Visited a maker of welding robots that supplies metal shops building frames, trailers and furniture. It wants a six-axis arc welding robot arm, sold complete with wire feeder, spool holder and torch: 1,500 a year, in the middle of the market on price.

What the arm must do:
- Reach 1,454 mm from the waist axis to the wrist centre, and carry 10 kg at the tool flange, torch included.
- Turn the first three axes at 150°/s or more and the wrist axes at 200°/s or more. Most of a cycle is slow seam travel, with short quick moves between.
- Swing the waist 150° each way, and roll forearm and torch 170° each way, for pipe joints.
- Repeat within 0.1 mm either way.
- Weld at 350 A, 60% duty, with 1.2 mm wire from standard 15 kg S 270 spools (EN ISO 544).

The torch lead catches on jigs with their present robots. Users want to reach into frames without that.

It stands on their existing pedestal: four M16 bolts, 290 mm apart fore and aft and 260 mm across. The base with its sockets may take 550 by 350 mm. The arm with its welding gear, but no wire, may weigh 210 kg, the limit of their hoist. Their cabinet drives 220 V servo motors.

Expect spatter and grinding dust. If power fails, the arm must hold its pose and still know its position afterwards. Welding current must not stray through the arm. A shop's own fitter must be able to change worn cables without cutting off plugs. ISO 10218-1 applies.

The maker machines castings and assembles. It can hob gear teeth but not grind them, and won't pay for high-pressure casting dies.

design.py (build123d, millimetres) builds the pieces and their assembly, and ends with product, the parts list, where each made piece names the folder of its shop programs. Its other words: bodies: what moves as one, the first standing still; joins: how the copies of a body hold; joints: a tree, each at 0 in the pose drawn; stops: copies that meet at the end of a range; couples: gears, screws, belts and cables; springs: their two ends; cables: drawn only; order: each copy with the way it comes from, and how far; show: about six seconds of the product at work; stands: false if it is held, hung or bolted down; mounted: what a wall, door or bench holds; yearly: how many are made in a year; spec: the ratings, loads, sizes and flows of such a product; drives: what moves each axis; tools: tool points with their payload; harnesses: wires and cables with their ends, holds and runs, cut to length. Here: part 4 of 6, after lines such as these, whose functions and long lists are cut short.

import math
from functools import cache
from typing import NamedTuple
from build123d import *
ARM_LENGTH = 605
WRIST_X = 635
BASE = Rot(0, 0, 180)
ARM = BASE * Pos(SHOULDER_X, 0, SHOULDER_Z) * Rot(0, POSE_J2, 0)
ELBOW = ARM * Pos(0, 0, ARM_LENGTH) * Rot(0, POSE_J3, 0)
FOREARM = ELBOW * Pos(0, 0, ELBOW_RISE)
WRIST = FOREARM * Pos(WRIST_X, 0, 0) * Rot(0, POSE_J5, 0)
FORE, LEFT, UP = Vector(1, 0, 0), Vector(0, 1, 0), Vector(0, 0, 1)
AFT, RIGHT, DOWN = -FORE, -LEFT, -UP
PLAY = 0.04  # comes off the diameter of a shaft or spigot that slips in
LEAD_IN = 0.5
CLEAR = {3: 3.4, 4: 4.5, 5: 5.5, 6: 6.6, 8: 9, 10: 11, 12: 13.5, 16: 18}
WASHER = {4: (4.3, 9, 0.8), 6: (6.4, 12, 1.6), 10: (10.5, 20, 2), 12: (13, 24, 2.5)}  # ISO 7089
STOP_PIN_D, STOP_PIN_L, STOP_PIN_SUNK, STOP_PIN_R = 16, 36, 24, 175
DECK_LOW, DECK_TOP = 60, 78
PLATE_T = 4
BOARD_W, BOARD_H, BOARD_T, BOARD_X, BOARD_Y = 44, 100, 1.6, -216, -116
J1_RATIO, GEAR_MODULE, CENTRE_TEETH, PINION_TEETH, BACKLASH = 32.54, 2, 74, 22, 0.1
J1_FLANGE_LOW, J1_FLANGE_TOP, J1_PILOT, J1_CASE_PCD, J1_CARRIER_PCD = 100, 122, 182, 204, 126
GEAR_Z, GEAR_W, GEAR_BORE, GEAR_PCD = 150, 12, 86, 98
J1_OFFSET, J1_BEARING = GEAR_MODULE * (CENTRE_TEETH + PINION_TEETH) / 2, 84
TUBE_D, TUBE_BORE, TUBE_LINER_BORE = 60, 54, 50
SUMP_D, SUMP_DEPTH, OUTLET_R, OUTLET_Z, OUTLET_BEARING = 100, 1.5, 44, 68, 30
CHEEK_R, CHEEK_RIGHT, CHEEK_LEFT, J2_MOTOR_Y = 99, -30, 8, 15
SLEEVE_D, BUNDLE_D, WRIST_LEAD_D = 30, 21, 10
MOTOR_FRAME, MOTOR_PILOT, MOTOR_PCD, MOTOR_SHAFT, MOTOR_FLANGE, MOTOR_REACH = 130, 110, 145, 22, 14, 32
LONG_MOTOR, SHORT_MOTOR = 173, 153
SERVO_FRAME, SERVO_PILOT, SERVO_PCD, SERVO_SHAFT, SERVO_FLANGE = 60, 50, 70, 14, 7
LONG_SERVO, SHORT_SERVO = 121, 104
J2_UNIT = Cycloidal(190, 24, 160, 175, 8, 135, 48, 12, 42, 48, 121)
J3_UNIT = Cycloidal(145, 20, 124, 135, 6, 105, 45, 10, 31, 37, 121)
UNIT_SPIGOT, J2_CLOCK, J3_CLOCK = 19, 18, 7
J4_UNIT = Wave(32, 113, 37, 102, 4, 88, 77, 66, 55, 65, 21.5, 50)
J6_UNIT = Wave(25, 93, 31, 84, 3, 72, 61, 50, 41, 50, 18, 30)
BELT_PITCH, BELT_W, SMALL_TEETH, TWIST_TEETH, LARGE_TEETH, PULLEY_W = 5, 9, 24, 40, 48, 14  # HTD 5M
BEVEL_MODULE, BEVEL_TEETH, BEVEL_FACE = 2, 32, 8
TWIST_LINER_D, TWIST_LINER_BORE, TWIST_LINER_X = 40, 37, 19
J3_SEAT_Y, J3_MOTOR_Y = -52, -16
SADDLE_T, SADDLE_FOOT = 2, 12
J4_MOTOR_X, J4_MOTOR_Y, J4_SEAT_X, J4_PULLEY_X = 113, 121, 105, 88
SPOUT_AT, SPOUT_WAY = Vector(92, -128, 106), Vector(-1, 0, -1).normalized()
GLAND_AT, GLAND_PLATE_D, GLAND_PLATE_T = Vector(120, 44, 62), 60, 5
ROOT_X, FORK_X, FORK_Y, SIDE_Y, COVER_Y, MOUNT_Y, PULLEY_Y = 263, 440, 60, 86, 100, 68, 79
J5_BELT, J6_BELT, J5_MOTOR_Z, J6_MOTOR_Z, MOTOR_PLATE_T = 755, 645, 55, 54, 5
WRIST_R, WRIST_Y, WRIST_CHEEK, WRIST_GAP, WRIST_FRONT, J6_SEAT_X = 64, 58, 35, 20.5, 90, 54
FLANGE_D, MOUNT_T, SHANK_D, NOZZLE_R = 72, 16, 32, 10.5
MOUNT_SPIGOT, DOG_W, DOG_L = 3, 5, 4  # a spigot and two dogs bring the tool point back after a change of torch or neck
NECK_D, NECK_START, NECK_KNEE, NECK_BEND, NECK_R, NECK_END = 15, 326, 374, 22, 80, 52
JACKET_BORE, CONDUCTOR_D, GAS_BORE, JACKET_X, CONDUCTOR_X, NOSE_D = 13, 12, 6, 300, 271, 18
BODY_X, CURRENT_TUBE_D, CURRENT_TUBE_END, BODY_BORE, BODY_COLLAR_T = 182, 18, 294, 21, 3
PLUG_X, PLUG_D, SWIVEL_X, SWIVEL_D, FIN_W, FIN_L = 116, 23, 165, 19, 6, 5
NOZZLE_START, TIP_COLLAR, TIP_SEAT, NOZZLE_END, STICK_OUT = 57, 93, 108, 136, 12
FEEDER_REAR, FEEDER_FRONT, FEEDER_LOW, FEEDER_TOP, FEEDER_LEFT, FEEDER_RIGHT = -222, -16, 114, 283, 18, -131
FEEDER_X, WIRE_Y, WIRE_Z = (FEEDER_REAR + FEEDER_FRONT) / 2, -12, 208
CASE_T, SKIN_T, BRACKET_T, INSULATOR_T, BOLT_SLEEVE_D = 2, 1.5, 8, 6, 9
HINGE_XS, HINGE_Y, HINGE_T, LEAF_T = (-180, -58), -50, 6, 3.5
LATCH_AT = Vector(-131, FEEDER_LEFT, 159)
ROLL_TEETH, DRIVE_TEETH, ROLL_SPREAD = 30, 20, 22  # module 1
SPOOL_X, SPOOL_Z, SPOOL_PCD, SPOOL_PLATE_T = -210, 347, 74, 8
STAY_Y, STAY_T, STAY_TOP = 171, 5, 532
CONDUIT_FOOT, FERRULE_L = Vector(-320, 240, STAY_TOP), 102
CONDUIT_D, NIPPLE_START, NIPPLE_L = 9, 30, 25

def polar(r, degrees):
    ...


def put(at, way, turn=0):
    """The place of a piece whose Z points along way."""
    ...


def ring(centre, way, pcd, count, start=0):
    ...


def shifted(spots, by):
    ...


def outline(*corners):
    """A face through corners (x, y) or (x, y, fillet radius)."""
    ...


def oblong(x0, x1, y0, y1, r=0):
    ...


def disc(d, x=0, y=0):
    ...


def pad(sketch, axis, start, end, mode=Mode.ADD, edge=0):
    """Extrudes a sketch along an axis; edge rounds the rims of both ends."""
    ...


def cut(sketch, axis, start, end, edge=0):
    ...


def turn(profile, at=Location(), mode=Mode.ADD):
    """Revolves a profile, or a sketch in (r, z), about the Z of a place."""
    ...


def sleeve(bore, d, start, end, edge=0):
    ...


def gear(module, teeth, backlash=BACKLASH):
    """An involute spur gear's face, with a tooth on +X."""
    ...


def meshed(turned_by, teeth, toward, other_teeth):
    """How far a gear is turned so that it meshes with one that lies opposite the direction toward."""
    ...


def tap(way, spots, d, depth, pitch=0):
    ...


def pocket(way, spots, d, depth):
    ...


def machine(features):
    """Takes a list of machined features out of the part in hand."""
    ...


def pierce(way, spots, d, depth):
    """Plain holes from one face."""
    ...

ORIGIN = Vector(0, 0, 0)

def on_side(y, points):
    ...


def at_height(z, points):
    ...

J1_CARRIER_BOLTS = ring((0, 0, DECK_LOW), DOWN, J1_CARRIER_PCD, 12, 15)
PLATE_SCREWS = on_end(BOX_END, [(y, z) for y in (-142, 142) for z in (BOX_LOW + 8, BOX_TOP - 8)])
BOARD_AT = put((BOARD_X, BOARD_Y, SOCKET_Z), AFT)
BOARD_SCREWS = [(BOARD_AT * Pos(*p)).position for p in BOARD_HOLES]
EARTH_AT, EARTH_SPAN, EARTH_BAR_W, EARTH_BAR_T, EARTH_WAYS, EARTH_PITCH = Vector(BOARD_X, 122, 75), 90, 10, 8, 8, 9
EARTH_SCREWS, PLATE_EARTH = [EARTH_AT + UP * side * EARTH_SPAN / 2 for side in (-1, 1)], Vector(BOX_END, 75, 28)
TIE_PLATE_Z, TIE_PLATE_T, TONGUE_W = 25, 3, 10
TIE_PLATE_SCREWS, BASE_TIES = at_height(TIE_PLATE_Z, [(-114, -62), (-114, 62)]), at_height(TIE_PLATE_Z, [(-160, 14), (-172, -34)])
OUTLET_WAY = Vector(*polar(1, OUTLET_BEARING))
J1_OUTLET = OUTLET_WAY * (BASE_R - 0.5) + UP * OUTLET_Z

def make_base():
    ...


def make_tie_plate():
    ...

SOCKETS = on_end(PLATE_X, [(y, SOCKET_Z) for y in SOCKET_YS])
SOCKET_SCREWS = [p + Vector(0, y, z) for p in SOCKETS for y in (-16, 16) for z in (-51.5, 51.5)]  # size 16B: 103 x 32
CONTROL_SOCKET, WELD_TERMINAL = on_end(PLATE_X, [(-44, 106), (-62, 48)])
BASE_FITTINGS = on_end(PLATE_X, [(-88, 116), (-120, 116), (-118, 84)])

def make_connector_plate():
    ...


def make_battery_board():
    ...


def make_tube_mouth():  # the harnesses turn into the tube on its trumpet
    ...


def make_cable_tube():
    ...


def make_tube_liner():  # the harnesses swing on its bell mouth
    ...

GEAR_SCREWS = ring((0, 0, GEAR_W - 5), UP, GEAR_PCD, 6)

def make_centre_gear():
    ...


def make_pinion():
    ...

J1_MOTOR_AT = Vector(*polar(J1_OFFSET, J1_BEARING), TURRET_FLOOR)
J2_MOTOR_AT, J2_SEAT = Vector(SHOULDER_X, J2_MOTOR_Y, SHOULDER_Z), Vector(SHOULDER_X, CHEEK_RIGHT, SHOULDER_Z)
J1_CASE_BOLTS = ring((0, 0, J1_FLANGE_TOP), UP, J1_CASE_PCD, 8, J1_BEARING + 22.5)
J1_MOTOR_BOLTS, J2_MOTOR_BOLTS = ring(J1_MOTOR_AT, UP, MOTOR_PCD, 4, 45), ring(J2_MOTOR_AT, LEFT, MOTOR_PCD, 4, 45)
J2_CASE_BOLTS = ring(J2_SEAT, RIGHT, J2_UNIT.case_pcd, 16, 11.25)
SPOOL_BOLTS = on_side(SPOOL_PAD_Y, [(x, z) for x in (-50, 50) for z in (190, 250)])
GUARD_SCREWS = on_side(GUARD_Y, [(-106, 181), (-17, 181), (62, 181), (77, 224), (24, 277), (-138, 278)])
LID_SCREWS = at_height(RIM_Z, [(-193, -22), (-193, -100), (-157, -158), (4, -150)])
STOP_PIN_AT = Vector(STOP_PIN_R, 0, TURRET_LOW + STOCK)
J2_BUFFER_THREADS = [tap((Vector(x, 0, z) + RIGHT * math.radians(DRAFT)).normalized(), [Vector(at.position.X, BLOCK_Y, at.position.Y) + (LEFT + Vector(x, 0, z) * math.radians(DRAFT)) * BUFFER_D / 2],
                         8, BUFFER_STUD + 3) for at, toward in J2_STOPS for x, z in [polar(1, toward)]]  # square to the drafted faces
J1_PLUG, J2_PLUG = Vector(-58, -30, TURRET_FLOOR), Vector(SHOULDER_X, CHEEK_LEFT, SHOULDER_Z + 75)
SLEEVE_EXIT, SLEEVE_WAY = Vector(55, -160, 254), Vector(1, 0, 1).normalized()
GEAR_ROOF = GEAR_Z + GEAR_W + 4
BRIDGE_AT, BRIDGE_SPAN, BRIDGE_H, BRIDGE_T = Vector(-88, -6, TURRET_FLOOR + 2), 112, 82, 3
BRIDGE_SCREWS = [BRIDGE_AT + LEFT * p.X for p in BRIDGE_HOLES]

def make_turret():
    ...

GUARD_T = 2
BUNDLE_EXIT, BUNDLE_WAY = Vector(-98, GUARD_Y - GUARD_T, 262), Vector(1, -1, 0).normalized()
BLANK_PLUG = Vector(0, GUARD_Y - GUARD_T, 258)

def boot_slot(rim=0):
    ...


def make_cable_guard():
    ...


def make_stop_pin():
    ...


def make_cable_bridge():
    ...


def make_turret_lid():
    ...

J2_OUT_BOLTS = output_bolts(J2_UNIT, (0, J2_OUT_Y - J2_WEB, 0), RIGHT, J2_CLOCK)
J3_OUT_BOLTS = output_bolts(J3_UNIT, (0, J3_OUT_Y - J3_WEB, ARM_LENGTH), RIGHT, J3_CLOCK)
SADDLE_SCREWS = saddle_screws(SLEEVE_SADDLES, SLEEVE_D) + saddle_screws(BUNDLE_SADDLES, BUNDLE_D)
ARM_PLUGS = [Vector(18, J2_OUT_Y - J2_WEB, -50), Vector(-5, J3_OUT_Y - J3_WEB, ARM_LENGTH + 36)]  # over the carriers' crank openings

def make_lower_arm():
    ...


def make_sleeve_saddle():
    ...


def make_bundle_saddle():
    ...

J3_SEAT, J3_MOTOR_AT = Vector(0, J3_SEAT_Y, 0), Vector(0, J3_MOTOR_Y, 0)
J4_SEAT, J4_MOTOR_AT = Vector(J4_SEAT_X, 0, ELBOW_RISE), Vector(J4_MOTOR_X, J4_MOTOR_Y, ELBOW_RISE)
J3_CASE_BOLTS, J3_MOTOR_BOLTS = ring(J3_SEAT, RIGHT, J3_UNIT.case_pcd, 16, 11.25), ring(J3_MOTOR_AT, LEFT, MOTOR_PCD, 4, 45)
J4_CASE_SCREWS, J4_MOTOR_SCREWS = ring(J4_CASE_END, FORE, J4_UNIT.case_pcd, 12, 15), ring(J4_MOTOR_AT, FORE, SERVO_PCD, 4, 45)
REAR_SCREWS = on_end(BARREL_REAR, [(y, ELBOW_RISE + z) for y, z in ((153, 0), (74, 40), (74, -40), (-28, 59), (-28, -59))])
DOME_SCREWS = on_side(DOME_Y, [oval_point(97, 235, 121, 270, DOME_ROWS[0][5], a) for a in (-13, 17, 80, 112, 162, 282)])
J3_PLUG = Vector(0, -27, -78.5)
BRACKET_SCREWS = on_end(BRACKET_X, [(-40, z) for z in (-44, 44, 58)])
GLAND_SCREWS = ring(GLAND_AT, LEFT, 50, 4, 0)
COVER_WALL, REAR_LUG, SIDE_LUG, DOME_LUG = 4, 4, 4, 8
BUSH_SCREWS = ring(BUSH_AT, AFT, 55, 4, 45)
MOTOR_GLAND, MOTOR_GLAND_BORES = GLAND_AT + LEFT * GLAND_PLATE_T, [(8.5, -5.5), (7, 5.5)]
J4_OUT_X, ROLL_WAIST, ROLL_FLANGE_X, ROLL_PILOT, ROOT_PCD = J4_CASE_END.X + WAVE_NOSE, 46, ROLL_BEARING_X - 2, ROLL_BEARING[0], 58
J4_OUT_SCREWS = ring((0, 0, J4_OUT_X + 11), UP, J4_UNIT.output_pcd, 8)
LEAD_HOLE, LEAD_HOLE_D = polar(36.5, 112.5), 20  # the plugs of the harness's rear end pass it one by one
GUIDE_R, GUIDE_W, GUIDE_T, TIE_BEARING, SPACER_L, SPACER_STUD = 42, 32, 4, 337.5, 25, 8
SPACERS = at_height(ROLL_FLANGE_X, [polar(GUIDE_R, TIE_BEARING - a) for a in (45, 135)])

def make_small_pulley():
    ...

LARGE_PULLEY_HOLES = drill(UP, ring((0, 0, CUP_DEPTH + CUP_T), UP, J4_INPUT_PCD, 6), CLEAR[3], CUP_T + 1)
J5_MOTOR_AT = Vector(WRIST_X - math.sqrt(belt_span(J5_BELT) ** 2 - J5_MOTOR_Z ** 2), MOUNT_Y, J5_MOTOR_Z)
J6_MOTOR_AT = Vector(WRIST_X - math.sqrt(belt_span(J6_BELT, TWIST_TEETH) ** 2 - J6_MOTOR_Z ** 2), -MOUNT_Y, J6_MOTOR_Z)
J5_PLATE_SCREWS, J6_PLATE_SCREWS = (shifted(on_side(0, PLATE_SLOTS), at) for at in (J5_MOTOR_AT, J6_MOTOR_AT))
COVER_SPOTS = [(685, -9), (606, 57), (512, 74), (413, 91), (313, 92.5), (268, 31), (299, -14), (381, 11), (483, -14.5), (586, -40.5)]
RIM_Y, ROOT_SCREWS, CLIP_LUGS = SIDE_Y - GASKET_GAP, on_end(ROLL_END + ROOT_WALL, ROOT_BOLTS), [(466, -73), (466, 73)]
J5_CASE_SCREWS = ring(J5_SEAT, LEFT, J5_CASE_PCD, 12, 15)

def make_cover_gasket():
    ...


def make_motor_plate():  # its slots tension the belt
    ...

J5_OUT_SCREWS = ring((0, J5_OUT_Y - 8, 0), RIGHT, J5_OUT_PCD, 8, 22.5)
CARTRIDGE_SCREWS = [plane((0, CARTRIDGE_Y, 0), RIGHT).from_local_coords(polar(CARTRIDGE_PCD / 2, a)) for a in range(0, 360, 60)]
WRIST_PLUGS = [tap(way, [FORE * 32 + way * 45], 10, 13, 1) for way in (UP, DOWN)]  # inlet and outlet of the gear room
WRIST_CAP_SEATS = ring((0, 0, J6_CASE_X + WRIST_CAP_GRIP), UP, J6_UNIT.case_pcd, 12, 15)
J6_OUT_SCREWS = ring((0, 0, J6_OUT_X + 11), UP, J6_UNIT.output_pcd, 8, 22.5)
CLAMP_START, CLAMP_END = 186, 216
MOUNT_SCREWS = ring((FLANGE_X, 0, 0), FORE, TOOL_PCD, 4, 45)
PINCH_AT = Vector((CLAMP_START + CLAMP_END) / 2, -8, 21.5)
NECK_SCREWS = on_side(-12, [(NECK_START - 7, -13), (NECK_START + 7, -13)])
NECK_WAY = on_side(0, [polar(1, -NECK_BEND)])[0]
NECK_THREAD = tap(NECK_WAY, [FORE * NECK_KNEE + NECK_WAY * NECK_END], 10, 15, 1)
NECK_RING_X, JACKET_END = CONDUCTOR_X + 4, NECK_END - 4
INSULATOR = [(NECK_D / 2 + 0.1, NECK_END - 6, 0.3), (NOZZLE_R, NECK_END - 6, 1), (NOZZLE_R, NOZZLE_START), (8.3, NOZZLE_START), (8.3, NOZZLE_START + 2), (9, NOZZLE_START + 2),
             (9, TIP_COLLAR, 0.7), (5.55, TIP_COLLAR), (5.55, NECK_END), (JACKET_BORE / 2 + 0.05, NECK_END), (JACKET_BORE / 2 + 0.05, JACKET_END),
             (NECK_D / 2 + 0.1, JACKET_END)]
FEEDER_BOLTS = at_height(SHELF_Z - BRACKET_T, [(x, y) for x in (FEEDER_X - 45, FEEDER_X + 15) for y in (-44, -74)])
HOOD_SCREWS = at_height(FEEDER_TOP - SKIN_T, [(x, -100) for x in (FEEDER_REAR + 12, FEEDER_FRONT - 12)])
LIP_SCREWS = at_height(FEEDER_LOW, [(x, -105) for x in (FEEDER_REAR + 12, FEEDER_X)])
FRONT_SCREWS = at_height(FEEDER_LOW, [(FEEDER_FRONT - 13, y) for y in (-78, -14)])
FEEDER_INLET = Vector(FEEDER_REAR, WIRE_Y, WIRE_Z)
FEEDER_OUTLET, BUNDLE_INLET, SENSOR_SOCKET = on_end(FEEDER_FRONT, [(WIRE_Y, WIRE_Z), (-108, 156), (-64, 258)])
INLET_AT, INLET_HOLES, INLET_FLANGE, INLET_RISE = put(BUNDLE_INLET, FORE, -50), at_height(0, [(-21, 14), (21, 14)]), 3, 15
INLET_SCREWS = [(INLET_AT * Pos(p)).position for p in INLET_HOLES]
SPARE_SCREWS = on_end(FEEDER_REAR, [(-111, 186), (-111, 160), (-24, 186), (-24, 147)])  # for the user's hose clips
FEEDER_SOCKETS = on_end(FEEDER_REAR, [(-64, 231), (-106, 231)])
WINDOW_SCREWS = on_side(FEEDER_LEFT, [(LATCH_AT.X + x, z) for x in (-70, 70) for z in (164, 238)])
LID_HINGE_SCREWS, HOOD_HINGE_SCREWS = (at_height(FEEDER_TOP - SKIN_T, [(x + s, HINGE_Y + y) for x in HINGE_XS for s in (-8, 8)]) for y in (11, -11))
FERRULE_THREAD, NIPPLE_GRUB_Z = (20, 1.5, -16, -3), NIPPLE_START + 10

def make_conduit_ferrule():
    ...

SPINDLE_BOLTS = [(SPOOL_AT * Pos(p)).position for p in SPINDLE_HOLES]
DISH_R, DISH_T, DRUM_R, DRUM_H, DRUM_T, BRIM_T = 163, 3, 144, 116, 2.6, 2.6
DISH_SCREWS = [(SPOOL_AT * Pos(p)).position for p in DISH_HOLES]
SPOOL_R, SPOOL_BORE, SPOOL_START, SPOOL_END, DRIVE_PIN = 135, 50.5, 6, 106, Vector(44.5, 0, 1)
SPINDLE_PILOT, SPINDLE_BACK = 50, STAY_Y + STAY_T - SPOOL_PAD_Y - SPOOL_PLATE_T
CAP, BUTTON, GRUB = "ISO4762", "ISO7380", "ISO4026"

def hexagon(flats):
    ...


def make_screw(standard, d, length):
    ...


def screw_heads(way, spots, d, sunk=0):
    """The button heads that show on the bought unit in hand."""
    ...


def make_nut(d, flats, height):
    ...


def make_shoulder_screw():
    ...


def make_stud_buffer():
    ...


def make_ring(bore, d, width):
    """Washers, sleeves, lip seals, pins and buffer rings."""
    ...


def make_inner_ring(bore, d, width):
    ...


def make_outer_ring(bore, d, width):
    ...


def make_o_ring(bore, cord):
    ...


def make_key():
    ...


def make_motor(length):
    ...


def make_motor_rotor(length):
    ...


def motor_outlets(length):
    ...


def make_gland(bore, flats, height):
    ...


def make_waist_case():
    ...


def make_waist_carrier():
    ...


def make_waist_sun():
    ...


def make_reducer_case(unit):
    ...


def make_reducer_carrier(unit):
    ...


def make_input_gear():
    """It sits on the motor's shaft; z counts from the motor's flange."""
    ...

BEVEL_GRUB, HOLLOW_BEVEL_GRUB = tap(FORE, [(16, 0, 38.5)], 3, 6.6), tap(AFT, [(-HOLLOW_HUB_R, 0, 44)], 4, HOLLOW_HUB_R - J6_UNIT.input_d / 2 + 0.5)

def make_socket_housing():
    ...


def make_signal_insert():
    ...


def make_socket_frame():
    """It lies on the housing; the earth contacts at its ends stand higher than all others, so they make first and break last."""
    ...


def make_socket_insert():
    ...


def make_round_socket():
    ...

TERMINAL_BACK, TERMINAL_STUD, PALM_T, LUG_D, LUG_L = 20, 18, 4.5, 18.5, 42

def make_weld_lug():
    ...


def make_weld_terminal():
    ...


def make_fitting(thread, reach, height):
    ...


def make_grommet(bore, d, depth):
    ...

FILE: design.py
def make_bundle_boot():
    slant = put(ORIGIN, Vector(1, 0, 1).normalized())
    with BuildPart() as part:
        turn([(0, -15), (14, -15), (14, 20), (12.5, 30), (0, 30)], slant)
        cut(oblong(-40, 40, -40, 40), "z", -40, 0)
        pad(boot_slot(), "z", -GUARD_T, 0)
        pad(boot_slot(4), "z", 0, 3)
        turn(sleeve(0, BUNDLE_D, -30, 40), slant, Mode.SUBTRACT)
    return part.part


def make_inlet_gland():
    """A flanged elbow gland; the bundle comes from -Y and runs through it unbroken."""
    with BuildPart() as part:
        pad(oblong(-16, 16, -16, 36, 4) + oblong(-26, 26, 8, 20, 5), "z", 0, INLET_FLANGE)
        pad(outline((-16, 0), (35, 0), (35, 8), (11, 29, 10), (-16, 29)), "x", -15, 15)
        pad(disc(27, 0, INLET_RISE), "y", -32, -14)
        cut(outline((-12, -1), (32, -1), (32, 7), (10, 26.5, 8), (-12, 26.5)), "x", -12.5, 12.5)
        cut(disc(BUNDLE_D, 0, INLET_RISE), "y", -33, -10)
        pierce(DOWN, INLET_HOLES, CLEAR[4], INLET_FLANGE)
    return part.part


def make_sensor_socket():
    with BuildPart() as part:
        turn([(0, -12), (4, -12), (4, 0), (6, 0), (6, 3), (0, 3)])
    return part.part


def make_port_plug():
    with BuildPart() as part:
        turn([(0, -6), (8, -6, LEAD_IN), (8, 0), (10, 0), (10, 3, 1), (0, 3)])
        cut(hexagon(8), "z", -2, 3)
    return part.part


SPACER_NUT = tap(UP, [(0, 0, SPACER_L)], 4, 10)


def make_spacer():
    with BuildPart() as part:
        pad(hexagon(7), "z", 0, SPACER_L)
        pad(disc(4), "z", -SPACER_STUD, 0)
        machine([SPACER_NUT])
    return part.part


def make_earth_bar():
    with BuildPart() as part:
        pad(oblong(-EARTH_BAR_W / 2, EARTH_BAR_W / 2, -EARTH_SPAN / 2 - 6, EARTH_SPAN / 2 + 6), "z", 0, EARTH_BAR_T)
        with Locations((0, 0, EARTH_BAR_T)), GridLocations(1, EARTH_PITCH, 1, EARTH_WAYS):
            Cylinder(3, 6)
        pierce(DOWN, at_height(0, [(0, -EARTH_SPAN / 2), (0, EARTH_SPAN / 2)]), CLEAR[5], EARTH_BAR_T)
    return part.part


# ================================================================ bought: wire drive, hinges, latch, spool
ROLL_R = ROLL_TEETH / 2
LOWER_ROLLS, UPPER_ROLLS = ([(FEEDER_X + s * ROLL_SPREAD, WIRE_Z + z) for s in (-1, 1)] for z in (-ROLL_R, ROLL_R))
DRIVE_DROP = math.sqrt(((ROLL_TEETH + DRIVE_TEETH) / 2) ** 2 - ROLL_SPREAD ** 2)
DRIVE_GEAR = (FEEDER_X, WIRE_Z - ROLL_R - DRIVE_DROP)
FEED_FACE, FEED_BACK, AXLE_END, ADAPTER_R = -24, -34, -5.9, 12
# Each upper roll rides on an arm; a spring of 44 N under a thumb screw presses it on the wire with 130 N.
PIVOT_X, PIVOT_Z, POST_X, POST_TOP, NOSE_LOW, NOSE_TOP, CHEEK_Y = 5.5, 238, 54, 232, 241, 247, -2
PRESSURE_WIRE, PRESSURE_D, PRESSURE_FITTED, PRESSURE_FREE, THUMB_L = 1.4, 11, 18, 23, 45
ROLL_SCREWS, ARM_PIVOTS = on_side(AXLE_END, LOWER_ROLLS), on_side(CHEEK_Y + 0.1, [(FEEDER_X + side * PIVOT_X, PIVOT_Z) for side in (-1, 1)])
SPRING_SEATS = at_height(NOSE_TOP, [(FEEDER_X + side * POST_X, WIRE_Y) for side in (-1, 1)])
GUIDE_SCREWS = on_side(WIRE_Y + 7, [(FEEDER_X + x, WIRE_Z) for x in (-POST_X, 0, POST_X)])
FEED_THREADS = [tap(DOWN, [Vector(p.X, p.Y, FEEDER_LOW + CASE_T) for p in FEEDER_BOLTS], 6, 14), tap(LEFT, ROLL_SCREWS, 5, 12),
                tap(LEFT, ARM_PIVOTS, 4, 10), tap(LEFT, GUIDE_SCREWS, 3, 6), tap(UP, shifted(SPRING_SEATS, UP * (POST_TOP - NOSE_TOP)), 5, 17)]
FEED_MOTOR_THREADS = tap(LEFT, on_side(FEED_BACK, [(FEEDER_X + x, 159) for x in (-22, 0, 22)]), 5, 8)
ADAPTER_THREAD = tap(RIGHT, [Vector(FEEDER_X + 69, FEED_FACE, WIRE_Z)], 5, 7.5)


def make_feed_plate():
    floor = FEEDER_LOW + CASE_T
    with BuildPart() as part:
        pad(oblong(FEEDER_X - 66, FEEDER_X + 66, floor, 254, 6), "y", FEED_BACK, FEED_FACE)
        pad(oblong(FEEDER_X - 56, FEEDER_X + 30, -84, FEED_FACE, 4), "z", floor, floor + 14)
        for x, z in LOWER_ROLLS:
            pad(disc(8, x, z), "y", FEED_FACE, AXLE_END)
        for p in ARM_PIVOTS:
            pad(disc(6, p.X, p.Z), "y", FEED_FACE, p.Y)
        pad(disc(12, ADAPTER_THREAD.spots[0].X, WIRE_Z), "y", FEED_BACK, FEED_FACE)
        pierce(LEFT, shifted(FEED_MOTOR_THREADS.spots, LEFT * (FEED_FACE - FEED_BACK)) + ADAPTER_THREAD.spots, CLEAR[5], FEED_FACE - FEED_BACK)
        for x, half, top in ((-POST_X, 9, POST_TOP), (0, 4, WIRE_Z + 6), (POST_X, 9, POST_TOP)):  # posts of the guides
            pad(oblong(FEEDER_X + x - half, FEEDER_X + x + half, WIRE_Z - 6, top), "y", FEED_FACE, WIRE_Y + 7)
        cut(disc(6, WIRE_Y, WIRE_Z), "x", FEEDER_REAR, FEEDER_FRONT)
        cut(disc(10.1, *DRIVE_GEAR), "y", FEED_BACK, FEED_FACE)
        machine(FEED_THREADS)
    return part.part


def make_feed_motor():
    x, z = DRIVE_GEAR
    with BuildPart() as part:
        pad(oblong(x - 34, x + 34, z - 32, z + 40, 12), "y", FEED_BACK - 46, FEED_BACK, edge=3)
        pad(disc(56, x, FEED_BACK - 30), "z", z + 30, 274, edge=3)
        turn([(0, 0), (5.05, 0), (5.05, 10), (25, 10), (25, 24), (0, 24)], put((x, FEED_BACK, z), RIGHT), Mode.SUBTRACT)
        machine([FEED_MOTOR_THREADS])
    return part.part


def make_feed_pinion():
    with BuildPart() as part:
        pad(gear(1, DRIVE_TEETH), "z", 0.1, 6)
        turn([(0, -33.9), (24.5, -33.9), (24.5, -20.1), (5, -20.1), (5, 1), (0, 1)])
    return part.part


@cache
def make_feed_roll():
    groove, r = WIRE_Y - FEED_FACE, ROLL_R - 0.1
    with BuildPart() as part:
        pad(gear(1, ROLL_TEETH), "z", 0.1, 6)
        turn([(0, 6), (13, 6), (13, 7), (r, 7), (r, groove - 0.7), (r - 0.7, groove), (r, groove + 0.7), (r, 18), (0, 18)])
        cut(disc(8.06), "z", 0, 18)
    return part.part


def make_pressure_arm(side):
    back, axle, pivot = FEED_FACE + 0.1, (side * ROLL_SPREAD, WIRE_Z + ROLL_R), (side * PIVOT_X, PIVOT_Z)
    with BuildPart() as part:
        pad(oblong(*sorted((side * PIVOT_X, side * (POST_X + 9))), NOSE_LOW, NOSE_TOP), "y", back, CHEEK_Y)
        pad(disc(10, *pivot), "y", back, CHEEK_Y)
        pad(outline((axle[0] - 8, NOSE_TOP), (axle[0] - 8, axle[1] - 8, 8), (axle[0] + 8, axle[1] - 8, 8), (axle[0] + 8, NOSE_TOP)), "y", AXLE_END, CHEEK_Y)
        pad(disc(8, *axle), "y", back, AXLE_END)
        cut(disc(6.06, *pivot), "y", back, CHEEK_Y)
        cut(Pos(side * POST_X, WIRE_Y) * oblong(-4.5, 4.5, -2.75, 2.75, 2.75), "z", NOSE_LOW, NOSE_TOP)
    return part.part


def make_pressure_spring():
    with BuildPart() as part:
        turn(sleeve(PRESSURE_D - 2 * PRESSURE_WIRE, PRESSURE_D, 0, PRESSURE_FITTED))
    return part.part


def make_thumb_screw():
    with BuildPart() as part:
        turn([(0, -THUMB_L), (2.5, -THUMB_L, 0.4), (2.5, 0), (10, 0), (10, 8, 1), (0, 8)])
    return part.part


# The liner's nipple is sealed in the adapter's rear bore. Gas enters the gallery before it, and flows round the liner through the plug.
ADAPTER_SEAT = ADAPTER_THREAD._replace(way=AFT, spots=[(-ADAPTER_R, 0, ADAPTER_THREAD.spots[0].X)])
ADAPTER_REAR, ADAPTER_MOUTH, LINER_RING_X, GAS_INLET_X = FEEDER_X + POST_X + 9, FEEDER_FRONT - 5, -45.5, -40
PIN_GRUB, PIN_RING_X, TERMINAL_AT = tap(FORE, [(ADAPTER_R, 0, ADAPTER_MOUTH - 6)], 6, 7), ADAPTER_MOUTH - 12.5, Vector(-38, WIRE_Y - ADAPTER_R, 187)


def make_torch_adapter():
    with BuildPart() as part:
        turn(sleeve(4.1, 2 * ADAPTER_R, ADAPTER_REAR, ADAPTER_MOUTH))
        pad(oblong(-ADAPTER_R, -3, -6, 6), "z", ADAPTER_REAR, ADAPTER_REAR + 12)
        pad(oblong(-ADAPTER_R, ADAPTER_R - 1, -28, -7), "z", TERMINAL_AT.X - 14, TERMINAL_AT.X + 14)  # two tunnel terminals for 50 mm2
        turn([(0, LINER_RING_X + 1.5), (GAS_BORE / 2, LINER_RING_X + 1.5), (GAS_BORE / 2, ADAPTER_MOUTH - 15), (5, ADAPTER_MOUTH - 15), (5, ADAPTER_MOUTH - 11),
              (6, ADAPTER_MOUTH - 10), (6, ADAPTER_MOUTH), (0, ADAPTER_MOUTH)], mode=Mode.SUBTRACT)  # stepped, so that the O-ring clears the set screw's hole
        turn(sleeve(0, 5.7, LINER_RING_X - 0.7, LINER_RING_X + 0.7), mode=Mode.SUBTRACT)
        pierce(AFT, [(-ADAPTER_R, 0, GAS_INLET_X)], 4, ADAPTER_R)
        machine([ADAPTER_SEAT, PIN_GRUB])
    return part.part


def make_feeder_plug():
    r, tip = (12 - PLAY) / 2, ADAPTER_MOUTH - 14.5
    with BuildPart() as part:
        turn([(GAS_BORE / 2, tip), (r - 1, tip, LEAD_IN), (r - 1, tip + 5), (r, tip + 5, LEAD_IN), (r, ADAPTER_MOUTH), (8.5, ADAPTER_MOUTH), (8.5, FEEDER_FRONT + 2),
              (11.5, FEEDER_FRONT + 2), (11.5, FEEDER_FRONT + 38, 1), (GAS_BORE / 2, FEEDER_FRONT + 38)])
        turn(sleeve(8.4, 13, PIN_RING_X - 0.7, PIN_RING_X + 0.7), mode=Mode.SUBTRACT)
    return part.part


@cache
def make_hinge_leaf(with_pin):
    with BuildPart() as part:
        pad(oblong(-14, 14, 4.5, 17, 2), "z", 0, HINGE_T)
        for start, end in ([(-6.9, 6.9)] if with_pin else [(-14, -7), (7, 14)]):
            pad(disc(8, 0, HINGE_T), "x", start, end)
            pad(oblong(0, 8, 2, HINGE_T), "x", start, end)
        pad(disc(3 if with_pin else 3.1, 0, HINGE_T), "x", -14, 14, Mode.ADD if with_pin else Mode.SUBTRACT)
        holes = at_height(HINGE_T, [(-8, 11), (8, 11)])
        machine([pocket(UP, holes, CLEAR[4], HINGE_T), pocket(UP, holes, 8.5, HINGE_T - LEAF_T)])
    return part.part


def make_latch_housing():
    with BuildPart() as part:
        turn([(5.05, -4.6), (8, -4.6), (8, 0), (13, 0), (13, 3, 1), (5.05, 3)])
    return part.part


LATCH_THREAD = tap(DOWN, [(0, 0, -6.6)], 4, 9)


def make_latch_knob():
    with BuildPart() as part:
        turn([(0, -4.7), (5, -4.7), (5, 3.05), (11, 3.05), (11, 6, 1), (0, 6)])
        pad(oblong(-3, 3, -13, 13, 2), "z", 4, 16, edge=1)
        pad(oblong(-3, 3, -3, 3), "z", -6.6, 0)
        machine([LATCH_THREAD])
    return part.part


def make_latch_cam():
    with BuildPart() as part:
        pad(oblong(-7, 7, -7, 22, 4) - oblong(-3, 3, -3, 3), "z", -6.7, -4.7)
    return part.part


def make_wire_spool():
    bore, coil = SPOOL_BORE / 2, SPOOL_R - 6
    with BuildPart() as part:
        turn([(bore, SPOOL_START), (SPOOL_R, SPOOL_START), (SPOOL_R, SPOOL_START + 4), (coil, SPOOL_START + 4), (coil, SPOOL_END - 14), (SPOOL_R, SPOOL_END - 14),
              (SPOOL_R, SPOOL_END - 7, 2), (77, SPOOL_END - 2), (76, SPOOL_END), (bore, SPOOL_END)])
        pierce(DOWN, [DRIVE_PIN], 10, 28)
    return part.part


# ================================================================ bought: torch; z counts from the wrist centre, for nozzle insulator and tip from the neck's knee
def make_shock_sensor():
    start, dog = CLAMP_END + BODY_COLLAR_T, (DOG_W - PLAY) / 2
    with BuildPart() as part:
        turn([(BODY_BORE / 2, start), (19, start), (19, 291, 3), (14, 291), (14, 295), (16, 295), (16, 300), (12, 303), (12, NECK_START - 13), (NOSE_D / 2, NECK_START - 13),
              (NOSE_D / 2, NECK_START, 0.3), ((NECK_D + PLAY) / 2, NECK_START, 0.3), ((NECK_D + PLAY) / 2, JACKET_X), (BODY_BORE / 2, JACKET_X)])
        pad(oblong(-dog, dog, JACKET_BORE / 2 + 0.1, 9), "z", JACKET_X, JACKET_X + DOG_L)
        screw_heads(AFT, [(-19, 0, 230)], 3, 2)
    return part.part


def make_body_insulator():
    """It lines the housing and is the shank too, so that not even the housing touches the mount."""
    collar, dog = CLAMP_END + BODY_COLLAR_T, (DOG_W - 3 * PLAY) / 2
    with BuildPart() as part:
        turn([(CURRENT_TUBE_D / 2, BODY_X), (SHANK_D / 2, BODY_X, 1), (SHANK_D / 2, CLAMP_END), (19, CLAMP_END), (19, collar), (BODY_BORE / 2, collar), (BODY_BORE / 2, JACKET_X),
              (JACKET_BORE / 2 + 0.05, JACKET_X), (JACKET_BORE / 2 + 0.05, CURRENT_TUBE_END), (CURRENT_TUBE_D / 2, CURRENT_TUBE_END)])
        pad(oblong(15, 18.5, -dog, dog), "z", CLAMP_END - DOG_L, CLAMP_END)
    return part.part


def make_current_tube():  # the neck's conductor plugs into a ring of contact springs in its front end
    with BuildPart() as part:
        turn([(7, BODY_X), (CURRENT_TUBE_D / 2, BODY_X), (CURRENT_TUBE_D / 2, CURRENT_TUBE_END), (CONDUCTOR_D / 2, CURRENT_TUBE_END, LEAD_IN), (CONDUCTOR_D / 2, CONDUCTOR_X - 1),
              (GAS_BORE / 2, CONDUCTOR_X - 1), (GAS_BORE / 2, BODY_X + 14), (7, BODY_X + 14)])
    return part.part


def neck_tube(bore, d, start, end):
    """One of the neck's three tubes, which are bent together."""
    run, drop = polar(end, -NECK_BEND)
    with BuildPart(mode=Mode.PRIVATE) as part:
        with BuildLine(Plane.XZ):
            FilletPolyline((start, 0), (NECK_KNEE, 0), (NECK_KNEE + run, drop), radius=NECK_R)
        with BuildSketch(Plane.YZ.offset(start)):
            Circle(d / 2)
            Circle(bore / 2, mode=Mode.SUBTRACT)
        sweep()
    return part.part


def make_torch_neck():
    with BuildPart() as part:
        add(neck_tube(JACKET_BORE, NECK_D, JACKET_X, JACKET_END))
        cut(oblong(-DOG_W / 2, DOG_W / 2, 0, NECK_D), "x", JACKET_X, JACKET_X + DOG_L + 0.5)
    return part.part


def make_neck_insulation():
    with BuildPart() as part:
        add(neck_tube(CONDUCTOR_D, JACKET_BORE, CURRENT_TUBE_END + 0.5, NECK_END))
    return part.part


def make_neck_conductor():
    with BuildPart() as part:
        add(neck_tube(GAS_BORE, CONDUCTOR_D, CONDUCTOR_X, NECK_END))
        pierce(NECK_WAY, NECK_THREAD.spots, NECK_THREAD.d, NECK_THREAD.depth)
        turn(sleeve(CONDUCTOR_D - 1.6, NECK_D, NECK_RING_X - 0.7, NECK_RING_X + 0.7), put(ORIGIN, FORE), Mode.SUBTRACT)
    return part.part


def make_sensor_block():
    with BuildPart() as part:
        pad(outline((-22, -8), (22, -8), (22, 14), (10, 28), (-10, 28), (-22, 14)) - disc(38), "z", 239, 272)
    return part.part


# The cable ends in a swivel, so that J6 doesn't twist it: plug and ferrule stay with the wrist, and pin, sleeve and collar turn with the torch.
def make_torch_plug():
    with BuildPart() as part:
        turn([(0, PLUG_X), (PLUG_D / 2, PLUG_X, 1), (PLUG_D / 2, SWIVEL_X - 0.1), (0, SWIVEL_X - 0.1)])
        pad(oblong(-30, 30, (PLAY - FIN_W) / 2, (FIN_W - PLAY) / 2) & disc(TWIST_LINER_D), "z", PLUG_X, PLUG_X + FIN_L)
        cut(disc(SWIVEL_D), "z", PLUG_X, SWIVEL_X)
    return part.part


def swivel_joint(gap):
    return [(6 + gap, SWIVEL_X - 25 - gap), *((r + gap, SWIVEL_X - 12 + side * (2 + gap)) for r, side in ((6, -1), (7.5, -1), (7.5, 1), (6, 1))), (6 + gap, SWIVEL_X - 2 * gap)]


def make_swivel_ferrule():
    joint = swivel_joint(0.05)
    with BuildPart() as part:
        turn([(GAS_BORE / 2, PLUG_X), (GAS_BORE / 2, joint[0][1]), *joint, (SWIVEL_D / 2, joint[-1][1]), (SWIVEL_D / 2, PLUG_X)])
    return part.part


def make_swivel_pin():
    joint = swivel_joint(0)
    with BuildPart() as part:
        turn([(GAS_BORE / 2, joint[0][1]), *joint, (SWIVEL_D / 2, SWIVEL_X), (SWIVEL_D / 2, BODY_X), (7, BODY_X), (7, BODY_X + 12), (GAS_BORE / 2, BODY_X + 12)])
    return part.part


def make_cable_collar():
    with BuildPart() as part:
        turn(sleeve(PLUG_D, 31.5, SWIVEL_X, BODY_X - 1, 0.3))
        screw_heads(AFT, [(-16, 0, 173)], 4, 2.5)
    return part.part


def make_nozzle_insulator():
    with BuildPart() as part:
        turn(INSULATOR)
    return part.part


def make_contact_tip():
    with BuildPart() as part:
        turn([(0.65, TIP_SEAT - 7), (3, TIP_SEAT - 7), (3, TIP_SEAT), (4, TIP_SEAT), (4, NOZZLE_END - 6), (2.5, NOZZLE_END - 1), (0.65, NOZZLE_END - 1)])
    return part.part


# ================================================================ places
J1_MOTOR, J2_MOTOR, J3_MOTOR = BASE * put(J1_MOTOR_AT, DOWN, 180), BASE * put(J2_MOTOR_AT, RIGHT, 180), ELBOW * put(J3_MOTOR_AT, RIGHT, -90)
J4_MOTOR, J5_MOTOR, J6_MOTOR = ELBOW * put(J4_MOTOR_AT, AFT, 90), FOREARM * put(J5_MOTOR_AT, LEFT, 180), FOREARM * put(J6_MOTOR_AT, RIGHT, 180)
J1_ROTOR = BASE * put(J1_MOTOR_AT, DOWN, -meshed(0, CENTRE_TEETH, J1_BEARING, PINION_TEETH))
J2_CASE, J3_CASE = BASE * put(J2_SEAT, RIGHT), ELBOW * put(J3_SEAT, RIGHT)
J2_CARRIER, J3_CARRIER = ARM * put((0, CHEEK_RIGHT, 0), RIGHT, J2_CLOCK), ARM * put((0, J3_SEAT_Y, ARM_LENGTH), RIGHT, J3_CLOCK)
ROLL_AXIS, BEND_AXIS, TWIST_AXIS = FOREARM * put(ORIGIN, FORE), FOREARM * put((WRIST_X, 0, 0), LEFT), WRIST * put(ORIGIN, FORE)
CARTRIDGE_AXIS, BEVEL_AXIS = WRIST * put(ORIGIN, RIGHT), WRIST * put(ORIGIN, RIGHT, 180 / BEVEL_TEETH)
J4_CASE, J6_CASE = ROLL_AXIS * Pos(Z=J4_SEAT_X), TWIST_AXIS * Pos(Z=J6_SEAT_X)
POWER_SOCKET, SIGNAL_SOCKET = (BASE * put(p, AFT) for p in SOCKETS)
EARTH_BAR, WELD_LUG = BASE * put(EARTH_AT + AFT, AFT), BASE * put(WELD_TERMINAL + FORE * TERMINAL_BACK, FORE, 25)
SERVOS = [J4_MOTOR, J5_MOTOR, J6_MOTOR]
SERVO_PLUGS = {f"{axis} {lead}": motor * put((SERVO_FRAME / 2, 0, z), FORE, 90 if axis == "J6" else -90)
               for axis, motor, length in zip(("J4", "J5", "J6"), SERVOS, (SHORT_SERVO, SHORT_SERVO, LONG_SERVO)) for lead, z in (("power", -20), ("encoder", 11 - length))}
LEAD_GROMMET = ROLL_AXIS * put((*LEAD_HOLE, ROLL_FLANGE_X), DOWN)
LEAD_GLAND = ELBOW * put(MOTOR_GLAND, LEFT, -45)
FERRULES = [BASE * put(CONDUIT_FOOT, UP, -90), ELBOW * put(FEEDER_INLET, AFT, 90)]
SMALL_PULLEYS = [*(motor * Pos(Z=25) * Rot(180, 0, 0) for motor in SERVOS), BEND_AXIS * Pos(Z=PULLEY_Y), BEVEL_AXIS * Pos(Z=PULLEY_Y)]
LARGE_PULLEY = ROLL_AXIS * Pos(Z=J4_PULLEY_X + PULLEY_W) * Rot(180, 0, 0)  # each belt has a rim on either side
LATCH, SENSOR_PLUG = ELBOW * put(LATCH_AT, LEFT), ELBOW * put(SENSOR_SOCKET + FORE * 3, FORE, -45)
TO_LOWER_ROLLS = [math.degrees(math.atan2(-DRIVE_DROP, side * ROLL_SPREAD)) for side in (-1, 1)]
LOWER_TURNS = [meshed(0, DRIVE_TEETH, toward, ROLL_TEETH) for toward in TO_LOWER_ROLLS]
ROLL_TURNS = LOWER_TURNS + [meshed(angle, ROLL_TEETH, -90, ROLL_TEETH) for angle in LOWER_TURNS]
FEED_ROLLS = [ELBOW * put((x, FEED_FACE, z), LEFT, angle) for (x, z), angle in zip(LOWER_ROLLS + UPPER_ROLLS, ROLL_TURNS)]
FEED_PINION, WIRE_LINE = ELBOW * put(on_side(FEED_FACE, [DRIVE_GEAR])[0], LEFT), ELBOW * put((0, WIRE_Y, WIRE_Z), FORE)


def on(frame, spots, way, lift=0):
    """Places on a link that look along way, lifted off the spots by what lies between."""
    return [frame * put(Vector(p) + way * lift, way) for p in spots]


# standard, thread, length, places. The reducers' screws are of class 12.9; all screws of drives are set with thread lock,
# which also seals the J1 motor's bolts.
SCREWS = {
    "J1 carrier bolt": (CAP, 10, 35, on(BASE, J1_CARRIER_BOLTS, DOWN)),
    "J1 case bolt": (CAP, 10, 40, on(BASE, J1_CASE_BOLTS, DOWN, J1_FLANGE_TOP - J1_FLANGE_LOW)),
    "Centre gear screw": (CAP, 5, 16, on(BASE, GEAR_SCREWS, UP, GEAR_Z)),
    "Pinion screw with thread lock": (CAP, 6, 16, [J1_ROTOR * Pos(Z=MOTOR_REACH + 2.5)]),
    "J1 motor bolt": (CAP, 8, 25, on(BASE, J1_MOTOR_BOLTS, UP, MOTOR_FLANGE)),
    "Connector plate screw": (CAP, 5, 12, on(BASE, PLATE_SCREWS, AFT, PLATE_T)),
    "Socket screw": (CAP, 4, 8, on(BASE, SOCKET_SCREWS, AFT, 4)),
    "Board screw": (CAP, 4, 8, on(BASE, BOARD_SCREWS, AFT, BOARD_T)),
    "Tie plate screw": (CAP, 5, 10, on(BASE, TIE_PLATE_SCREWS, DOWN, TIE_PLATE_T)),
    "Earth screw": (CAP, 5, 16, on(BASE, EARTH_SCREWS, AFT, 1 + EARTH_BAR_T)),
    "Plate earth screw": (CAP, 5, 6, on(BASE, [PLATE_EARTH], FORE, 1)),
    "J2 case bolt": (CAP, 8, 40, on(BASE, J2_CASE_BOLTS, RIGHT, J2_UNIT.flange_t)),
    "J2 motor bolt": (CAP, 8, 25, on(BASE, J2_MOTOR_BOLTS, LEFT, MOTOR_FLANGE)),
    "Input gear screw": (CAP, 6, 25, [motor * Pos(Z=44) for motor in (J2_MOTOR, J3_MOTOR)]),
    "J2 output bolt": (CAP, 12, 35, on(ARM, J2_OUT_BOLTS, RIGHT, WASHER[12][2])),
    "Guard screw": (BUTTON, 4, 8, on(BASE, GUARD_SCREWS, RIGHT, GUARD_T)),
    "Cable bridge screw with thread lock": (CAP, 6, 12, on(BASE, BRIDGE_SCREWS, UP, BRIDGE_T)),
    "Turret lid screw": (BUTTON, 4, 8, on(BASE, LID_SCREWS, UP, GUARD_T)),
    "Saddle screw": (CAP, 5, 8, on(ARM, SADDLE_SCREWS, RIGHT, SADDLE_T)),
    "J3 output bolt": (CAP, 10, 30, on(ARM, J3_OUT_BOLTS, RIGHT, WASHER[10][2])),
    "J3 case bolt": (CAP, 6, 35, on(ELBOW, J3_CASE_BOLTS, RIGHT, J3_UNIT.flange_t)),

    "J3 motor bolt": (CAP, 8, 30, on(ELBOW, J3_MOTOR_BOLTS, LEFT, MOTOR_FLANGE)),
    "J4 case screw": (CAP, J4_UNIT.case_screw, 45, on(ELBOW, J4_CASE_SCREWS, AFT, J4_UNIT.case_t)),
    "Large pulley screw": (CAP, 3, 10, on(LARGE_PULLEY, LARGE_PULLEY_HOLES.spots, UP)),
    "J4 motor screw": (CAP, 4, 16, on(ELBOW, J4_MOTOR_SCREWS, FORE, SERVO_FLANGE + WASHER[4][2])),
    "Coil guide screw with thread lock": (BUTTON, 4, 12, on(ROLL_AXIS, SPACERS, DOWN, SPACER_L + GUIDE_T)),
    "J4 output screw": (CAP, 4, 20, on(ROLL_AXIS, J4_OUT_SCREWS, UP)),
    "Forearm bolt": (CAP, 6, 30, on(FOREARM, ROOT_SCREWS, FORE, WASHER[6][2])),
    "Rear cover screw": (CAP, 4, 12, on(ELBOW, REAR_SCREWS, AFT, REAR_LUG)),
    "Cable bush screw": (CAP, 3, 10, on(ELBOW, BUSH_SCREWS, AFT, 5)),
    "Dome screw": (CAP, 4, 16, on(ELBOW, DOME_SCREWS, RIGHT, DOME_LUG)),
    "Gland plate screw": (CAP, 4, 10, on(ELBOW, GLAND_SCREWS, LEFT, GLAND_PLATE_T)),
    "Pulley set screw": (GRUB, 3, 6, [p * put((15, 0, PULLEY_W / 2), FORE) for p in SMALL_PULLEYS]),
    "J5 motor screw": (CAP, 5, 12, on(J5_MOTOR, ring(ORIGIN, UP, SERVO_PCD, 4, 45), DOWN, SERVO_FLANGE)),
    "J6 motor screw": (CAP, 5, 12, on(J6_MOTOR, ring(ORIGIN, UP, SERVO_PCD, 4, 45), DOWN, SERVO_FLANGE)),
    "J5 plate screw": (CAP, 4, 12, on(FOREARM, J5_PLATE_SCREWS, LEFT, MOTOR_PLATE_T)),
    "J6 plate screw": (CAP, 4, 12, on(FOREARM, J6_PLATE_SCREWS, RIGHT, MOTOR_PLATE_T)),
    "J5 case screw": (CAP, 4, 12, on(FOREARM, J5_CASE_SCREWS, LEFT, 6)),
    "J5 output screw": (CAP, 5, 16, on(WRIST, J5_OUT_SCREWS, RIGHT)),
    "Left cover screw": (CAP, 4, 12, on(FOREARM, on_side(SIDE_Y, COVER_SPOTS), LEFT, SIDE_LUG)),
    "Right cover screw": (CAP, 4, 12, on(FOREARM, on_side(-SIDE_Y, COVER_SPOTS), RIGHT, SIDE_LUG)),
    "Cartridge screw": (CAP, 4, 12, on(WRIST, CARTRIDGE_SCREWS, RIGHT, 4)),
    "Bevel set screw": (GRUB, 3, 6, [BEVEL_AXIS * put((15, 0, 38.5), FORE)]),
    "Hollow bevel set screw": (GRUB, 4, 4, on(TWIST_AXIS, HOLLOW_BEVEL_GRUB.spots, AFT, -PLAY / 2)),
    "J6 case screw": (CAP, J6_UNIT.case_screw, 40, on(TWIST_AXIS, WRIST_CAP_SEATS, UP)),
    "J6 output screw": (CAP, 4, 20, on(TWIST_AXIS, J6_OUT_SCREWS, UP)),
    "Torch mount screw": (CAP, 4, 25, on(WRIST, MOUNT_SCREWS, FORE, MOUNT_T)),
    "Torch pinch screw": (CAP, 5, 20, on(WRIST, [PINCH_AT], RIGHT)),
    "Neck clamp screw": (CAP, 4, 20, on(WRIST, NECK_SCREWS, RIGHT)),
    "Feeder bracket screw with thread lock": (CAP, 6, 20, on(ELBOW, BRACKET_SCREWS, AFT, BRACKET_T)),
    "Feeder bolt": (CAP, 6, 30, on(ELBOW, FEEDER_BOLTS, DOWN)),
    "Feed motor screw": (BUTTON, 5, 16, on(ELBOW, FEED_MOTOR_THREADS.spots, LEFT, FEED_FACE - FEED_BACK)),
    "Adapter screw": (BUTTON, 5, 16, on(ELBOW, ADAPTER_THREAD.spots, RIGHT, FEED_FACE - FEED_BACK)),
    "Pressure arm screw": (BUTTON, 4, 8, on(ELBOW, ARM_PIVOTS, LEFT)),
    "Power pin set screw": (GRUB, 6, 6, on(WIRE_LINE, PIN_GRUB.spots, FORE, -PLAY / 2)),
    "Conduit set screw": (GRUB, 5, 6, [p * put((CONDUIT_D / 2 + 6, 0, NIPPLE_GRUB_Z), FORE) for p in FERRULES]),
    "Inlet gland screw": (BUTTON, 4, 8, on(ELBOW, INLET_SCREWS, FORE, INLET_FLANGE)),
    "Feeder rear screw": (BUTTON, 4, 6, on(ELBOW, SPARE_SCREWS, AFT)),
    "Guide set screw": (GRUB, 3, 4, on(ELBOW, GUIDE_SCREWS, LEFT, -PLAY / 2)),
    "Feed roll screw": (BUTTON, 5, 10, on(ELBOW, ROLL_SCREWS, LEFT)),
    "Feeder front screw": (BUTTON, 4, 8, on(ELBOW, FRONT_SCREWS, DOWN)),
    "Hood screw": (BUTTON, 4, 6, on(ELBOW, HOOD_SCREWS, UP, SKIN_T)),
    "Hood lip screw": (BUTTON, 4, 6, on(ELBOW, LIP_SCREWS, DOWN, SKIN_T)),
    "Hood hinge screw": (BUTTON, 4, 8, on(ELBOW, HOOD_HINGE_SCREWS, UP, SKIN_T + LEAF_T)),
    "Lid hinge screw": (BUTTON, 4, 8, on(ELBOW, LID_HINGE_SCREWS, UP, SKIN_T + LEAF_T)),
    "Window screw": (BUTTON, 3, 8, on(ELBOW, WINDOW_SCREWS, LEFT)),
    "Latch screw": (BUTTON, 4, 8, [LATCH * put((0, 0, -6.7), DOWN)]),
    "Spool bracket bolt with thread lock": (CAP, 10, 20, on(BASE, SPOOL_BOLTS, LEFT, SPOOL_PLATE_T)),
    "Spindle bolt": (CAP, 8, 25, on(BASE, SPINDLE_BOLTS, RIGHT, STAY_T - SPINDLE_BACK)),
    "Spool guard screw": (BUTTON, 5, 10, on(BASE, DISH_SCREWS, LEFT, DISH_T)),
}
# Each cycloidal reducer, and the room of the mitre gears, has an inlet on one side and an outlet on the other.
GREASE_PLUGS = [*on(BASE, [J1_PLUG], UP), *on(BASE, [J1_OUTLET], OUTLET_WAY), *on(BASE, [J2_PLUG], LEFT), *on(ARM, ARM_PLUGS, RIGHT), *on(ELBOW, [J3_PLUG], DOWN),
                *(WRIST * put(f.spots[0], f.way) for f in WRIST_PLUGS)]


def screws(name):
    standard, d, length, places = SCREWS[name]
    return [place * make_screw(standard, d, length) for place in places]


if __name__ == "__main__":
    brake, encoder, servo_brake, servo_encoder = make_ring(20.1, 90, 22), make_ring(9.1, 60, 26), make_ring(8.1, 44, 18), make_ring(8.1, 36, 14)
    power_plug, brake_plug, encoder_plug = make_gland(10, 22, 16), make_gland(5, 14, 16), make_gland(5, 13, 10)
    input_gear, small_pulley, key, motor_plate = make_input_gear(), make_small_pulley(), make_key(), make_motor_plate()
    sleeve_saddle, bundle_saddle, ferrule = make_sleeve_saddle(), make_bundle_saddle(), make_conduit_ferrule()
    buffer, stop_bolt, gasket, pressure_spring, thumb_screw = make_stud_buffer(), make_shoulder_screw(), make_cover_gasket(), make_pressure_spring(), make_thumb_screw()
    assembly = Compound(children=[
        BASE * make_base(),  # Base-1
        BASE * make_cable_tube(),  # Cable tube-1
        BASE * make_tube_liner(),  # Tube liner-1
        BASE * make_tube_mouth(),  # Tube mouth-1
        BASE * make_tie_plate(),  # Tie plate-1
        BASE * make_connector_plate(),  # Connector plate-1
        POWER_SOCKET * make_socket_housing(),  # Socket housing-1
        POWER_SOCKET * make_socket_frame(),  # Socket frame-1
        POWER_SOCKET * make_socket_insert(),  # Socket insert-1
        SIGNAL_SOCKET * make_socket_housing(),  # Signal socket housing-1
        SIGNAL_SOCKET * make_signal_insert(),  # Signal socket insert-1
        *[p * make_round_socket() for p in on(BASE, [CONTROL_SOCKET], AFT) + on(ELBOW, FEEDER_SOCKETS, AFT)],  # Round socket
        BASE * put(WELD_TERMINAL, AFT) * make_weld_terminal(),  # Welding terminal-1
        WELD_LUG * make_weld_lug(),  # Welding lug-1
        WELD_LUG * Pos(Z=PALM_T) * make_ring(*WASHER[10]),  # Welding lug washer-1
        WELD_LUG * Pos(Z=PALM_T + WASHER[10][2]) * make_nut(10, 16, 8.4),  # Welding lug nut-1
        *[p * make_fitting(12, 14, 14) for p in on(BASE, BASE_FITTINGS, AFT)],  # Bulkhead fitting
        *[p * make_nut(12, 18, 6) for p in on(BASE, BASE_FITTINGS, FORE, PLATE_T)],  # Fitting nut
        *[p * make_nut(20, 26, 5) for p in on(BASE, [CONTROL_SOCKET, WELD_TERMINAL], FORE, PLATE_T)],  # Base socket nut
        BASE * BOARD_AT * make_battery_board(),  # Battery board-1
        *[p * make_ring(5.3, 10, 1) for p in on(BASE, EARTH_SCREWS, AFT) + on(BASE, [PLATE_EARTH], FORE)],  # Earth washer
        EARTH_BAR * make_earth_bar(),  # Earth bar-1
        BASE * make_waist_case(),  # J1 reducer case-1
        BASE * make_waist_carrier(),  # J1 reducer carrier-1
        BASE * make_waist_sun(),  # J1 reducer sun-1
        BASE * Pos(Z=128) * make_o_ring(J1_PILOT - 3.5, 2),  # J1 case O-ring-1
        BASE * Pos(Z=DECK_TOP - SUMP_DEPTH / 2) * make_o_ring(SUMP_D - 4, 2),  # J1 carrier O-ring-1
        BASE * Pos(Z=GEAR_Z) * make_centre_gear(),  # Centre gear-1
        BASE * Pos(Z=GEAR_Z) * make_inner_ring(60, 78, 10),  # Centre bearing inner ring-1
        BASE * Pos(Z=GEAR_Z) * make_outer_ring(60, 78, 10),  # Centre bearing outer ring-1
        BASE * Pos(Z=GEAR_ROOF) * make_ring(TUBE_D, 75, 8),  # Tube lip seal-1
        BASE * make_turret(),  # Turret-1
        BASE * Pos(STOP_PIN_AT + UP * (STOP_PIN_SUNK - STOP_PIN_L)) * make_stop_pin(),  # J1 stop pin-1
        BASE * make_cable_guard(),  # Cable guard-1
        BASE * make_turret_lid(),  # Turret lid-1
        BASE * put(BRIDGE_AT, UP, 90) * make_cable_bridge(),  # Cable bridge-1
        BASE * put(BUNDLE_EXIT, RIGHT) * make_bundle_boot(),  # Bundle grommet-1
        BASE * put(BLANK_PLUG, RIGHT) * make_grommet(0, 16, 5),  # Blanking plug-1
        *[p * make_grommet(SLEEVE_D, SLEEVE_D + 8, 10) for p in (BASE * put(SLEEVE_EXIT, SLEEVE_WAY), ELBOW * put(SPOUT_AT, SPOUT_WAY))],  # Sleeve grommet
        J1_MOTOR * make_motor(SHORT_MOTOR),  # J1 motor-1
        J1_ROTOR * make_motor_rotor(SHORT_MOTOR),  # J1 rotor-1
        J1_MOTOR * Pos(Z=42 - SHORT_MOTOR) * brake,  # J1 brake-1
        J1_MOTOR * Pos(Z=4 - SHORT_MOTOR) * encoder,  # J1 encoder-1
        J1_MOTOR * put(motor_outlets(SHORT_MOTOR)[0] + AFT * 16, FORE) * power_plug,  # J1 power plug-1
        J1_MOTOR * put(motor_outlets(SHORT_MOTOR)[1] + AFT * 16, FORE) * brake_plug,  # J1 brake plug-1
        J1_MOTOR * put(motor_outlets(SHORT_MOTOR)[2] + AFT * 10, FORE) * encoder_plug,  # J1 encoder plug-1
        J2_MOTOR * make_motor(LONG_MOTOR),  # J2 motor-1
        J2_MOTOR * make_motor_rotor(LONG_MOTOR),  # J2 rotor-1
        J2_MOTOR * Pos(Z=42 - LONG_MOTOR) * brake,  # J2 brake-1
        J2_MOTOR * Pos(Z=4 - LONG_MOTOR) * encoder,  # J2 encoder-1
        J2_MOTOR * put(motor_outlets(LONG_MOTOR)[0] + AFT * 16, FORE) * power_plug,  # J2 power plug-1
        J2_MOTOR * put(motor_outlets(LONG_MOTOR)[1] + AFT * 16, FORE) * brake_plug,  # J2 brake plug-1
        J2_MOTOR * put(motor_outlets(LONG_MOTOR)[2] + AFT * 10, FORE) * encoder_plug,  # J2 encoder plug-1
        J3_MOTOR * make_motor(SHORT_MOTOR),  # J3 motor-1
        J3_MOTOR * make_motor_rotor(SHORT_MOTOR),  # J3 rotor-1
        J3_MOTOR * Pos(Z=42 - SHORT_MOTOR) * brake,  # J3 brake-1
        J3_MOTOR * Pos(Z=4 - SHORT_MOTOR) * encoder,  # J3 encoder-1
        J3_MOTOR * put(motor_outlets(SHORT_MOTOR)[0] + AFT * 16, FORE) * power_plug,  # J3 power plug-1
        J3_MOTOR * put(motor_outlets(SHORT_MOTOR)[1] + AFT * 16, FORE) * brake_plug,  # J3 brake plug-1
        J3_MOTOR * put(motor_outlets(SHORT_MOTOR)[2] + AFT * 10, FORE) * encoder_plug,  # J3 encoder plug-1
        *[p * Pos(Z=2.4) * make_o_ring(MOTOR_PILOT - 3.5, 2) for p in (J1_MOTOR, J2_MOTOR, J3_MOTOR)],  # Motor O-ring
        J1_ROTOR * make_pinion(),  # Pinion-1
        J1_ROTOR * Pos(Z=MOTOR_REACH + 0.5) * make_ring(6.4, 30, 2),  # Pinion washer-1
        J2_CASE * make_reducer_case(J2_UNIT),  # J2 reducer case-1
        J2_CARRIER * make_reducer_carrier(J2_UNIT),  # J2 reducer carrier-1
        J2_MOTOR * input_gear,  # J2 input gear-1
        J2_CASE * Pos(Z=-6) * make_o_ring(J2_UNIT.pilot - 3.5, 2),  # J2 case O-ring-1
        J2_CASE * Pos(Z=J2_UNIT.length - 2.4) * make_o_ring(J2_UNIT.output_d - 3.5, 2),  # J2 output O-ring-1
        *[BASE * put(f.spots[0], f.way) * buffer for f in J2_BUFFER_THREADS],  # J2 buffer
        ARM * make_lower_arm(),  # Lower arm-1
